**Kick-off: overhead piping kit for the in-row cooler**

Our in-row cooler has both refrigerant connections low in the cabinet. Many server rooms have no raised floor, so their piping arrives from above. We need a kit of two insulated pipes that brings the connections up to the roof: hot gas going up, liquid coming down. We expect to sell 1,500 kits a year.

**Fixed by the cabinet** (looking rearward from the cooler)
- The ports face rearward and are male 45° flares to SAE J513. Gas is 1/2 inch, 3/4-16 UNF. Liquid is 3/8 inch, 5/8-18 UNF.
- Roof openings are 240 mm apart, gas on the left. The gas port lies 10 mm left of its opening, the liquid port 42.5 mm left of its own.
- The port noses end 97 mm (gas) and 100 mm (liquid) forward of the openings' centreline. The gas port is 58 mm above the liquid port.
- Roof connections finish level, 1,886 mm above the liquid port.
- Clamps and roof grommets open to the rear, adjust from 25 to 35 mm, and guide without gripping. The lowest clamp is 250 mm above the liquid port.

**On site**
- Installers bring flared copper and nuts in the same two sizes. Their torque spanners are 26 and 22 mm, set to 50–62 and 34–42 N m.
- They need 30 mm of uninsulated length at the roof, and insulate the joints themselves.
- Site pipes run 500 mm sideways before their first clamp.

**Duty**
- R410A at up to 42 bar; no burst at three times that.
- Fixed-speed compressor: 42 l/min of gas at up to 90 °C, 3.3 l/min of liquid.
- Pressure loss: 0.2 bar at most in each line.
- Gas speed in the riser: at least 6 m/s, to carry oil up.
- Insulation skin: 60 °C at most in 35 °C air.

**Service and cost**
- Each pipe comes out separately through the rear door, with spanners only and no loose parts at the cooler.
- One person holds a pipe while starting its joint: 1.8 kg at most for the kit.
- Works cost: €50 a kit. Tooling: €4,000 in total.

# The design

**1. What the brief asks of the pipes**

Four load cases matter: 42 bar inside, the installer's torque at each end, heat, and growth. The gas riser is about 1.83 m tall. From 20 to 90 °C it grows 1,830 × 70 × 17e-6 = 2.2 mm. Both ports also sit to one side of their roof openings, so neither pipe can be a straight riser with one elbow.

**2. Bore: between pressure loss and oil return**

At about 1,000 kg/m³, 3.3 l/min of liquid is 0.055 kg/s, which makes the gas about 79 kg/m³. With a 1 mm wall:

| Gas tube | Speed | Loss | Verdict |
|---|---|---|---|
| 3/8 inch | 15.8 m/s | about 0.5 bar | too much loss |
| 1/2 inch | 7.8 m/s | about 0.09 bar | chosen |
| 5/8 inch | 4.6 m/s | lower | leaves oil behind |

For 1/2 inch, the loss is (0.015 × 178 + 1) × 2.4 kPa = 8.8 kPa, with one velocity head allowed for bends and ends.

Liquid in 3/8 inch tube moves at 1.2 m/s and loses (0.02 × 260 + 1) × 0.77 kPa = 0.05 bar. A 1/4 inch tube would lose about 0.7 bar.

Both answers match the ports, so each line keeps one flare size from cooler to roof. It needs no reducer, and a gas nut cannot grip a liquid thread.

**3. One bent tube per line**

The alternative is straight tube with brazed elbows. Two elbows add four brazed joints to each pipe, and the gas line's 5° turn is not a stock fitting. Bending the tube leaves one brazed joint a pipe, at the top.

The tube is half-hard copper, 12.7 × 1 mm and 9.52 × 1 mm. It stays straight between clamps, bends cold, and can be annealed locally for flaring. A 1.5 mm wall would bring the kit to about 1.9 kg, over the limit. At 1 mm, hoop stress at 42 bar is 4.2 × 11.7 / 2 = 25 MPa for gas and 18 MPa for liquid.

**4. Getting sideways below the first clamp**

Each riser bends left, slants down to port height, then turns 90° forward. Centre-line radii are 40 and 32 mm, just over three tube diameters.

- **Gas:** 10.3 mm sideways at 5° takes a 118 mm slant and leaves 76 mm straight between the bends. At 10° only 16 mm would remain for the bender to grip.
- **Liquid:** 42.5 mm sideways at 30° takes an 85 mm slant and leaves 44 mm. At 45° only 15 mm would remain.

**5. The cooler end: a flare and a captive nut**

The bent pipe cannot be turned onto its port, so a nut must turn on the pipe. The tube's end is annealed and flared at 45° behind the nut, and the copper itself is the seal. At the least torque, dry, the gas nut pushes with about 50 / (0.2 × 0.019) = 13 kN. Over some 62 mm² of flare, seen along the axis, that is about 210 MPa before friction. Soft copper yields near 60 MPa, so it beds onto the cone.

The nuts are 26 and 22 mm across flats for the installers' spanners. Oiled and at full torque, the gas nut pulls about 22 kN through 300 mm² of brass: 72 MPa. The liquid nut reaches 80 MPa. The bar yields near 250 MPa. It is bought stress-relieved, because a nut under lasting tension can suffer season cracking.

Each nut slides back 12 mm before it meets the foam. Its mouth then clears the port's thread, so the cones meet first and the thread starts straight.

**6. The roof end: a fitting that can be held**

Plain copper stubs would mean brazing on site beside the foam. A flared end with a loose union would add a second joint that can leak. A brass adaptor, brazed on in the factory, gives the installer a standard male flare.

Its hexagon, 22 mm for gas and 18 mm for liquid, takes a second spanner. Without that, 62 N m would put about 310 MPa of shear into the gas tube and twist it. The tube enters a socket 12 mm deep (liquid 10 mm) and stops on a shoulder. The gap is 0.05 mm a side for gas and 0.04 mm for liquid, which draws the filler in.

**7. Insulation that also fits the clamps**

The sleeves are closed-cell nitrile foam, 31 mm outside for gas and 28 mm for liquid. The gas sleeve's wall is 8.5 mm. With foam at 0.04 W/mK and 9 W/m²K at the skin, the skin reaches 35 + 55 × 1.14 / 4.30 = 50 °C. A 3 mm wall would reach about 65 °C. The liquid pipe needs its sleeve to fill a clamp at all, since bare tube is far below 25 mm.

The bores leave 0.65 and 0.74 mm a side, so the foam slides round both bends without a slit or seam.

**8. Letting the riser grow**

The lower flare is each pipe's only fixed point; clamps and grommets guide it. The 500 mm of free site pipe flexes. In the same copper it resists 2.2 mm with 12EI × 2.2 / 500³ = 16 N. That bends the gas tube to 16 MPa at the flare and up to 40 MPa below the adaptor. If the site pipe were clamped at the roof, the short lower leg would take the movement and yield.

**9. Making 1,500 kits a year**

Forging dies and foam moulds do not pay at this volume and tooling limit.

- **Tubes:** cut from drawn stock, draw-bent with one radius a tube, lower end annealed and flared. The straight lower leg is 56 mm (liquid 67 mm), for the nut and the flaring clamp.
- **Sleeves:** extruded foam tube, cut to length. They take their bends from the copper.
- **Adaptors:** CW617N hexagon bar, turned at both ends. A 3 mm relief lets the threading tool run out.
- **Nuts:** the same brass, with thread, seat and guide bore cut in one chucking so that they are concentric. The thread runs out without a groove, which keeps the wall whole.
- **Bought:** copper tube, foam tube, brass bar, silver filler, contact cement, shipping caps, warning tags.

**10. Order of assembly**

1. Cut, deburr, bend and wash the tube; anneal its lower end.
2. Braze on the adaptor, with a split copper block clamped round its thread as a heat sink and nitrogen in the bore against scale.
3. Plug the plain lower end; test for strength and leaks while the metal is bare, then remove the plug.
4. Feed the foam over the lower end, round the bends and up to the adaptor; cement it to the adaptor's end face.
5. Slide on the nut, mouth outward.
6. Hold nut and foam back, flare the tube and gauge the flare.
7. Cap both ends, tie a warning tag to each of the gas pipe's caps, and pack.

The foam never meets the flame and never has to pass a fitting.

**11. Check against the brief**

| Target | Verdict |
|---|---|
| Ports and roof positions | Met: 10.3 and 42.5 mm sideways, 97 and 100 mm forward, tips level 1,886 mm above the liquid port |
| Clamps, 25–35 mm | Met: 31 and 28 mm |
| Straight above the lowest clamp | Met: the higher offset bend ends about 177 mm above the liquid port |
| Site flares and spanners | Sizes met: same two threads; nuts 26 and 22 mm. The brazed adaptors' strength at full torque is still to be tested |
| Bare length, 30 mm | Met: 40 and 35 mm |
| 42 bar; no burst at 126 | Met by calculation, to be proof-tested. At 126 bar the gas tube sees 86 MPa where bending thins it to about 0.86 mm; soft copper breaks near 200. The gas flare's 2.7 kN thrust is below its 13 kN clamping force, the liquid's 1.7 kN below 10.7 kN |
| Loss, 0.2 bar | Met by estimate: 0.09 and 0.05 bar |
| Gas speed, 6 m/s | Met: 7.8 m/s |
| Foam skin, 60 °C | About 50 °C by estimate; to be tested |
| Growth with 500 mm free | Met by calculation: 40 MPa of bending at worst and 10 MPa along the tube from pressure, against about 60 where brazing softens the copper |
| Separate removal, no loose parts | Met, once the refrigerant has been recovered: the nut stays captive between flare and foam. The site pipe must be lifted about 3 mm off the nose |
| Mass, 1.8 kg | Met: 1.09 copper + 0.23 brass + 0.13 foam = 1.45 kg |
| €50 and €4,000 | Not costed: parts, labour and tools must be priced before release. Bar-turned brass, stock foam and one brazed joint a pipe serve them |

The first point below stays open; the others are trade-offs I accept:

- **Adaptor's male end.** Full torque gives an equivalent stress of 131 MPa (gas) and 145 MPa (liquid) in the relief. With oiled threads it also presses the section behind each nose to about 170 MPa. Drawn bar yields near 250 MPa, but brass fully softened by brazing could yield. Brazing heat must be kept short. A yielded adaptor can leak refrigerant at 42 bar, so a copper heat sink cools its thread during brazing, and brazed samples must take 62 and 42 N m on oiled threads without yielding before the kit is released. If any yields, the adaptor needs an alloy that keeps more strength after brazing; a narrower bore would hardly relieve the relief.
- **Site pipe.** The growth allowance depends on the installer leaving the 500 mm free.
- **Foam joint.** The cemented ring is only 2.2 mm wide. It closes the end; the bends hold the sleeve.
- **Hot metal.** The gas pipe's ends are bare until the installer insulates them. At up to 90 °C they burn at a touch, so both joints must be leak-tested with nitrogen and insulated before the compressor first runs. The tags on the pipe's shipping caps say so, and neither joint can be made without taking its cap off.

design.py (build123d, millimetres) builds the pieces and their assembly, and ends with product, the parts list, where each made piece names the folder of its shop programs. Its other words: bodies: what moves as one, the first standing still; joins: how the copies of a body hold; joints: a tree, each at 0 in the pose drawn; stops: copies that meet at the end of a range; order: each copy with the way it comes from, and how far; show: about six seconds of the product at work; stands: false if it is held, hung or bolted down; mounted: what a wall, door or bench holds; set: formed after fitting; along: threaded on before the wire is fixed; part_of: the larger machine; yearly: how many are made in a year; spec: the ratings, loads, sizes and flows of such a product; tools: tool points with their payload.

FILE: design.py
"""Top installation pipe kit for an in-row cooler: an insulated hot-gas riser and a liquid line."""

from math import cos, radians, sin, tan
from types import SimpleNamespace as Sizes

from build123d import *


INCH = 25.4
SPACING = 240  # between the two risers
REACH = 114  # riser axis to the mouth of the nut
BREAK = 0.3  # broken edges
HEX_CHAMFER = 30  # degrees
WALL = 1  # of both tubes
FLARE_R = 1.5  # at the root of a flare and on the nut's edge behind it
RELIEF = 3  # behind a male thread
FLANGE = 8  # of a nut, behind the flare
POCKET = 4.5  # from the flare's root to where a nut's thread has run out
NUT_TAPER = 5  # length of a nut's round back
NUT_TRAVEL = 12  # a nut slides back to the foam, so that the cones meet before the threads

# A line has one flare size, that of its tube: female at the cooler, male on the roof
GAS = Sizes(
    x=-SPACING / 2, run=1710, offset=5, slant=118, sleeve_d=31,
    tube_d=12.7, bend_r=40, sleeve_bore=14,  # 1/2 inch EN 12735 tube
    thread="3/4-16 UNF", thread_d=19.05, pitch=INCH / 16, male_l=19,  # SAE J513 1/2 flare
    nose_d=11.1, pilot_d=16.3, pilot_l=5, male_bore=10.3, undercut_d=16.9,  # the adaptor's nose and relief
    hex_af=22, hex_l=13, neck_d=19, neck_l=8,
    socket_d=12.8, lap=12,  # braze socket
    nut_af=26,  # JIS B 8607 class 2 nut, for R410A
    flare_d=16.4, nut_core=17.5, nut_depth=17.5, nut_hole=12.9, back_d=19,  # its flare and inside
)
LIQUID = Sizes(
    x=SPACING / 2, run=1812, offset=30, slant=85, sleeve_d=28,
    tube_d=9.52, bend_r=32, sleeve_bore=11,  # 3/8 inch EN 12735 tube
    thread="5/8-18 UNF", thread_d=15.88, pitch=INCH / 18, male_l=16,  # SAE J513 3/8 flare
    nose_d=7.9, pilot_d=13.5, pilot_l=4.5, male_bore=7.1, undercut_d=14,  # the adaptor's nose and relief
    hex_af=18, hex_l=12, neck_d=16, neck_l=7,
    socket_d=9.6, lap=10,  # braze socket
    nut_af=22,  # JIS B 8607 class 2 nut, for R410A
    flare_d=13, nut_core=14.5, nut_depth=14.5, nut_hole=9.7, back_d=16,  # its flare and inside
)

for s in (GAS, LIQUID):  # places along a line, from its offset bend
    s.tube_bore = s.tube_d - 2 * WALL
    s.adaptor_l = s.neck_l + s.hex_l + s.male_l
    s.knee_x, s.knee_z = -s.slant * sin(radians(s.offset)), -s.slant * cos(radians(s.offset))
    s.leg = REACH - s.nut_depth  # to the flare's root
    s.sleeve_top, s.sleeve_leg = s.run - s.adaptor_l, s.leg - FLANGE - NUT_TRAVEL
    s.tube_top = s.sleeve_top + s.lap
HEIGHT = LIQUID.run - LIQUID.knee_z + LIQUID.sleeve_d / 2


def corner_r(af):
    return af / 2 / cos(radians(30))


def corner_drop(af):
    """Length of the chamfer that takes a hexagon's corners down to just inside its flats."""
    return (corner_r(af) - af / 2 + BREAK) * tan(radians(HEX_CHAMFER))


def cone_z(s, d):
    """Where the 45 degree back of a flare has the diameter d, from its root."""
    return (d - s.tube_d) / 2


def at_root(s, turn=0):
    """The root of a line's flare, from its offset bend; z points at the cooler."""
    return Location((s.knee_x, -s.leg, s.knee_z), (90, 0, turn))


def pipe(s, outside, bore, top, leg):
    """A riser, an offset to the left and an elbow to the front."""
    with BuildPart() as part:
        with BuildLine() as path:
            FilletPolyline((0, 0, top), (0, 0, 0), (s.knee_x, 0, s.knee_z), (s.knee_x, -leg, s.knee_z), radius=s.bend_r)
        with BuildSketch(Plane.XY.offset(top)):
            Circle(outside / 2)
            Circle(bore / 2, mode=Mode.SUBTRACT)
        sweep(path=path.wire())
    return part.part


def flare(s):
    """Soft copper, which the nut squeezes on the cooler's 45 degree cone; origin at its root."""
    with BuildPart() as part:
        with BuildSketch(Plane.XZ):
            with BuildLine():
                FilletPolyline((s.tube_d / 2, -FLANGE), (s.tube_d / 2, 0), (s.flare_d / 2, cone_z(s, s.flare_d)), radius=FLARE_R)
                offset(amount=WALL, side=Side.LEFT)
            make_face()
        revolve(axis=Axis.Z)
    return part.part


def tube(s):
    with BuildPart() as part:
        add(pipe(s, s.tube_d, s.tube_bore, s.tube_top, s.leg - FLANGE))
        add(at_root(s) * flare(s))
    return part.part


def sleeve(s):
    """Foam tube, which slides on with play and takes the copper's bends."""
    return pipe(s, s.sleeve_d, s.sleeve_bore, s.sleeve_top, s.sleeve_leg)


def adaptor(s):
    """Braze socket, spanner hexagon, thread and 45 degree nose; origin at the socket's mouth."""
    tip, shoulder = s.adaptor_l, s.neck_l + s.hex_l
    face_r, drop = s.hex_af / 2 - BREAK, corner_drop(s.hex_af)
    crest = (s.thread_d - s.pilot_d) / 2
    with BuildPart() as part:
        with BuildSketch(Plane.XZ):
            Polygon(
                (s.socket_d / 2 + BREAK, 0), (s.neck_d / 2 - BREAK, 0), (s.neck_d / 2, BREAK), (s.neck_d / 2, s.neck_l),
                (face_r, s.neck_l), (corner_r(s.hex_af), s.neck_l + drop),
                (corner_r(s.hex_af), shoulder - drop), (face_r, shoulder),
                (s.undercut_d / 2, shoulder), (s.undercut_d / 2, shoulder + RELIEF), (s.thread_d / 2, shoulder + RELIEF),
                (s.thread_d / 2, tip - s.pilot_l - crest), (s.pilot_d / 2, tip - s.pilot_l),
                (s.pilot_d / 2, tip - (s.pilot_d - s.nose_d) / 2), (s.nose_d / 2, tip),
                (s.male_bore / 2, tip), (s.male_bore / 2, s.lap), (s.socket_d / 2, s.lap), (s.socket_d / 2, BREAK), align=None)
        revolve(axis=Axis.Z)
        with BuildSketch():
            RegularPolygon(s.hex_af / 2, 6, major_radius=False)
        extrude(amount=tip, mode=Mode.INTERSECT)
    return part.part


def nut(s):
    """Flare nut; its thread runs out without a groove. Origin at the root of the flare on which it bears."""
    mouth, drop = s.nut_depth, corner_drop(s.nut_af)
    face_r, run_out = s.nut_af / 2 - BREAK, (s.thread_d - s.nut_core) / 2
    seat_edge = (s.nut_hole / 2, cone_z(s, s.nut_hole))
    with BuildPart() as part:
        with BuildSketch(Plane.XZ) as section:
            Polygon(
                (s.nut_hole / 2, BREAK - FLANGE), (s.nut_hole / 2 + BREAK, -FLANGE), (s.back_d / 2, -FLANGE),
                (face_r, NUT_TAPER - FLANGE), (corner_r(s.nut_af), NUT_TAPER - FLANGE + drop),
                (corner_r(s.nut_af), mouth - drop), (face_r, mouth),
                (s.thread_d / 2 + BREAK, mouth), (s.thread_d / 2, mouth - BREAK), (s.thread_d / 2, POCKET + run_out),
                (s.nut_core / 2, POCKET), (s.nut_core / 2, cone_z(s, s.nut_core)), seat_edge, align=None)
            fillet(section.vertices().sort_by_distance(seat_edge)[0], FLARE_R)
        revolve(axis=Axis.Z)
        with BuildSketch(Plane.XY.offset(-FLANGE)):
            RegularPolygon(s.nut_af / 2, 6, major_radius=False)
        extrude(amount=FLANGE + mouth, mode=Mode.INTERSECT)
    return part.part


def make_gas_tube():
    return tube(GAS)


def make_liquid_tube():
    return tube(LIQUID)


def make_gas_sleeve():
    return sleeve(GAS)


def make_liquid_sleeve():
    return sleeve(LIQUID)


def make_gas_adaptor():
    return adaptor(GAS)


def make_liquid_adaptor():
    return adaptor(LIQUID)


def make_gas_nut():
    return nut(GAS)


def make_liquid_nut():
    return nut(LIQUID)


def at_bend(s):
    return Location((s.x, 0, HEIGHT - s.run))


def at_top(s):
    return at_bend(s) * Location((0, 0, s.sleeve_top), (0, 0, 30))


def at_flare(s, turn=0):
    return at_bend(s) * at_root(s, turn)


if __name__ == "__main__":
    assembly = Compound(children=[
        at_bend(GAS) * make_gas_tube(),  # Gas tube-1
        at_bend(GAS) * make_gas_sleeve(),  # Gas sleeve-1
        at_top(GAS) * make_gas_adaptor(),  # Gas adaptor-1
        at_flare(GAS) * make_gas_nut(),  # Gas nut-1
        at_bend(LIQUID) * make_liquid_tube(),  # Liquid tube-1
        at_bend(LIQUID) * make_liquid_sleeve(),  # Liquid sleeve-1
        at_top(LIQUID) * make_liquid_adaptor(),  # Liquid adaptor-1
        at_flare(LIQUID, 30) * make_liquid_nut(),  # Liquid nut-1
    ])

LINES = {"Gas": GAS, "Liquid": LIQUID}
STOCK = {  # material and finish
    "tube": ("copper", "copper"),  # half-hard Cu-DHP (C12200), annealed where it is flared
    "sleeve": ("foam", "black foam"),  # extruded closed-cell nitrile of about 60 kg/m3
    "adaptor": ("brass CW617N", "brass"),  # a grade that takes brazing
    "nut": ("brass CW617N", "brass"),  # the bar is bought stress-relieved, against season cracking
}
BAR = 42  # allowable pressure with R410A


def top_mouth(s):
    return [s.x, 0, HEIGHT - 2]


def low_mouth(s):
    return list(at_flare(s).position)


product = {
    "name": "Top installation pipe kit",
    "yearly": 1500,
    "part_of": "in-row cooling unit",
    "stands": False,
    # The lower flare is a riser's only fixed point: it grows 2 mm through clamps and roof, and the site line flexes
    "mounted": ["Gas sleeve-1", "Liquid sleeve-1"],  # in the cabinet's clamps
    "pieces": {f"{n} {kind}": {"folder": f"{n.lower()}_{kind}", "material": material, "finish": finish, "set": kind == "tube"}
               for n in LINES for kind, (material, finish) in STOCK.items()},
    # The two pipes are separate, and only the cabinet makes them one body
    "bodies": {"pipes": ["Gas tube-1", "Liquid tube-1"], "gas nut": ["Gas nut-1"], "liquid nut": ["Liquid nut-1"]},
    "joins": [join for n in LINES for join in (
        [f"{n} adaptor-1", f"{n} tube-1", "solder"],  # torch brazed with silver under nitrogen, with a heat sink on the thread
        [f"{n} sleeve-1", f"{n} adaptor-1", "glue"],  # contact cement on the end face; below, the bends hold the foam
    )],
    # Free as delivered; on the cooler's flare, the thread ties a nut's slide to its turn
    "joints": [{"name": f"{n.lower()} swivel", "type": "turn-slide", "on": "pipes", "moves": f"{n.lower()} nut",
                "at": low_mouth(s), "axis": [0, -1, 0], "range": [-NUT_TRAVEL, 0]} for n, s in LINES.items()],
    "stops": [{"joint": f"{n.lower()} swivel.slide", "at": at, "between": [f"{n} nut-1", f"{n} {kind}-1"]}
              for n in LINES for at, kind in ((0, "tube"), (-NUT_TRAVEL, "sleeve"))],
    "order": [step for n in LINES for step in (
        {"put": [f"{n} tube-1"], "from": [0, 1, 0], "travel": 150},
        {"put": [f"{n} adaptor-1"], "from": [0, 0, 1], "travel": 30},  # brazed and leak tested while the tube is bare
        {"put": [f"{n} sleeve-1"], "along": f"{n} tube-1"},  # over the lower end, which is still plain
        {"put": [f"{n} nut-1"], "from": [0, -1, 0], "travel": 40},  # then the tube is flared, with nut and foam held back
    )],
    "show": [{"move": {f"{n.lower()} swivel.slide": -NUT_TRAVEL for n in LINES}, "seconds": 1}] + [  # slid back, then run on
        {"move": {f"{n.lower()} swivel.slide": 0, f"{n.lower()} swivel.turn": round(360 * NUT_TRAVEL / s.pitch)}, "seconds": 2.5}
        for n, s in LINES.items()],
    "spec": {
        "size": [None, None, 1900],
        "grams": 1500,
        "mates": [[f"{n} {end}-1", s.thread] for n, s in LINES.items() for end in ("nut", "adaptor")],
        # Each pipe comes out alone, with the cooler stopped and emptied and its site nut off too
        "swap": {"pull": [0, 1, 0], "grip": "Gas sleeve-1", "release": "gas swivel", "tools": True,
                 "undo": ["Gas nut-1", "Liquid nut-1"]},
        "loop": {"of": "R410A", "lpm": 3.3, "bar": BAR},  # 0.055 kg/s for 10 kW: 3.3 l/min as liquid, 42 as vapour
        "flows": [
            {"of": "R410A gas", "bar": BAR, "lpm": 42, "in": low_mouth(GAS), "out": top_mouth(GAS), "bore": 10},
            {"of": "R410A liquid", "bar": BAR, "lpm": 3.3, "in": top_mouth(LIQUID), "out": low_mouth(LIQUID), "bore": 7},
        ],
        "loads": [{"in": f"{n} tube-1", "bar": BAR} for n in LINES],
    },
}
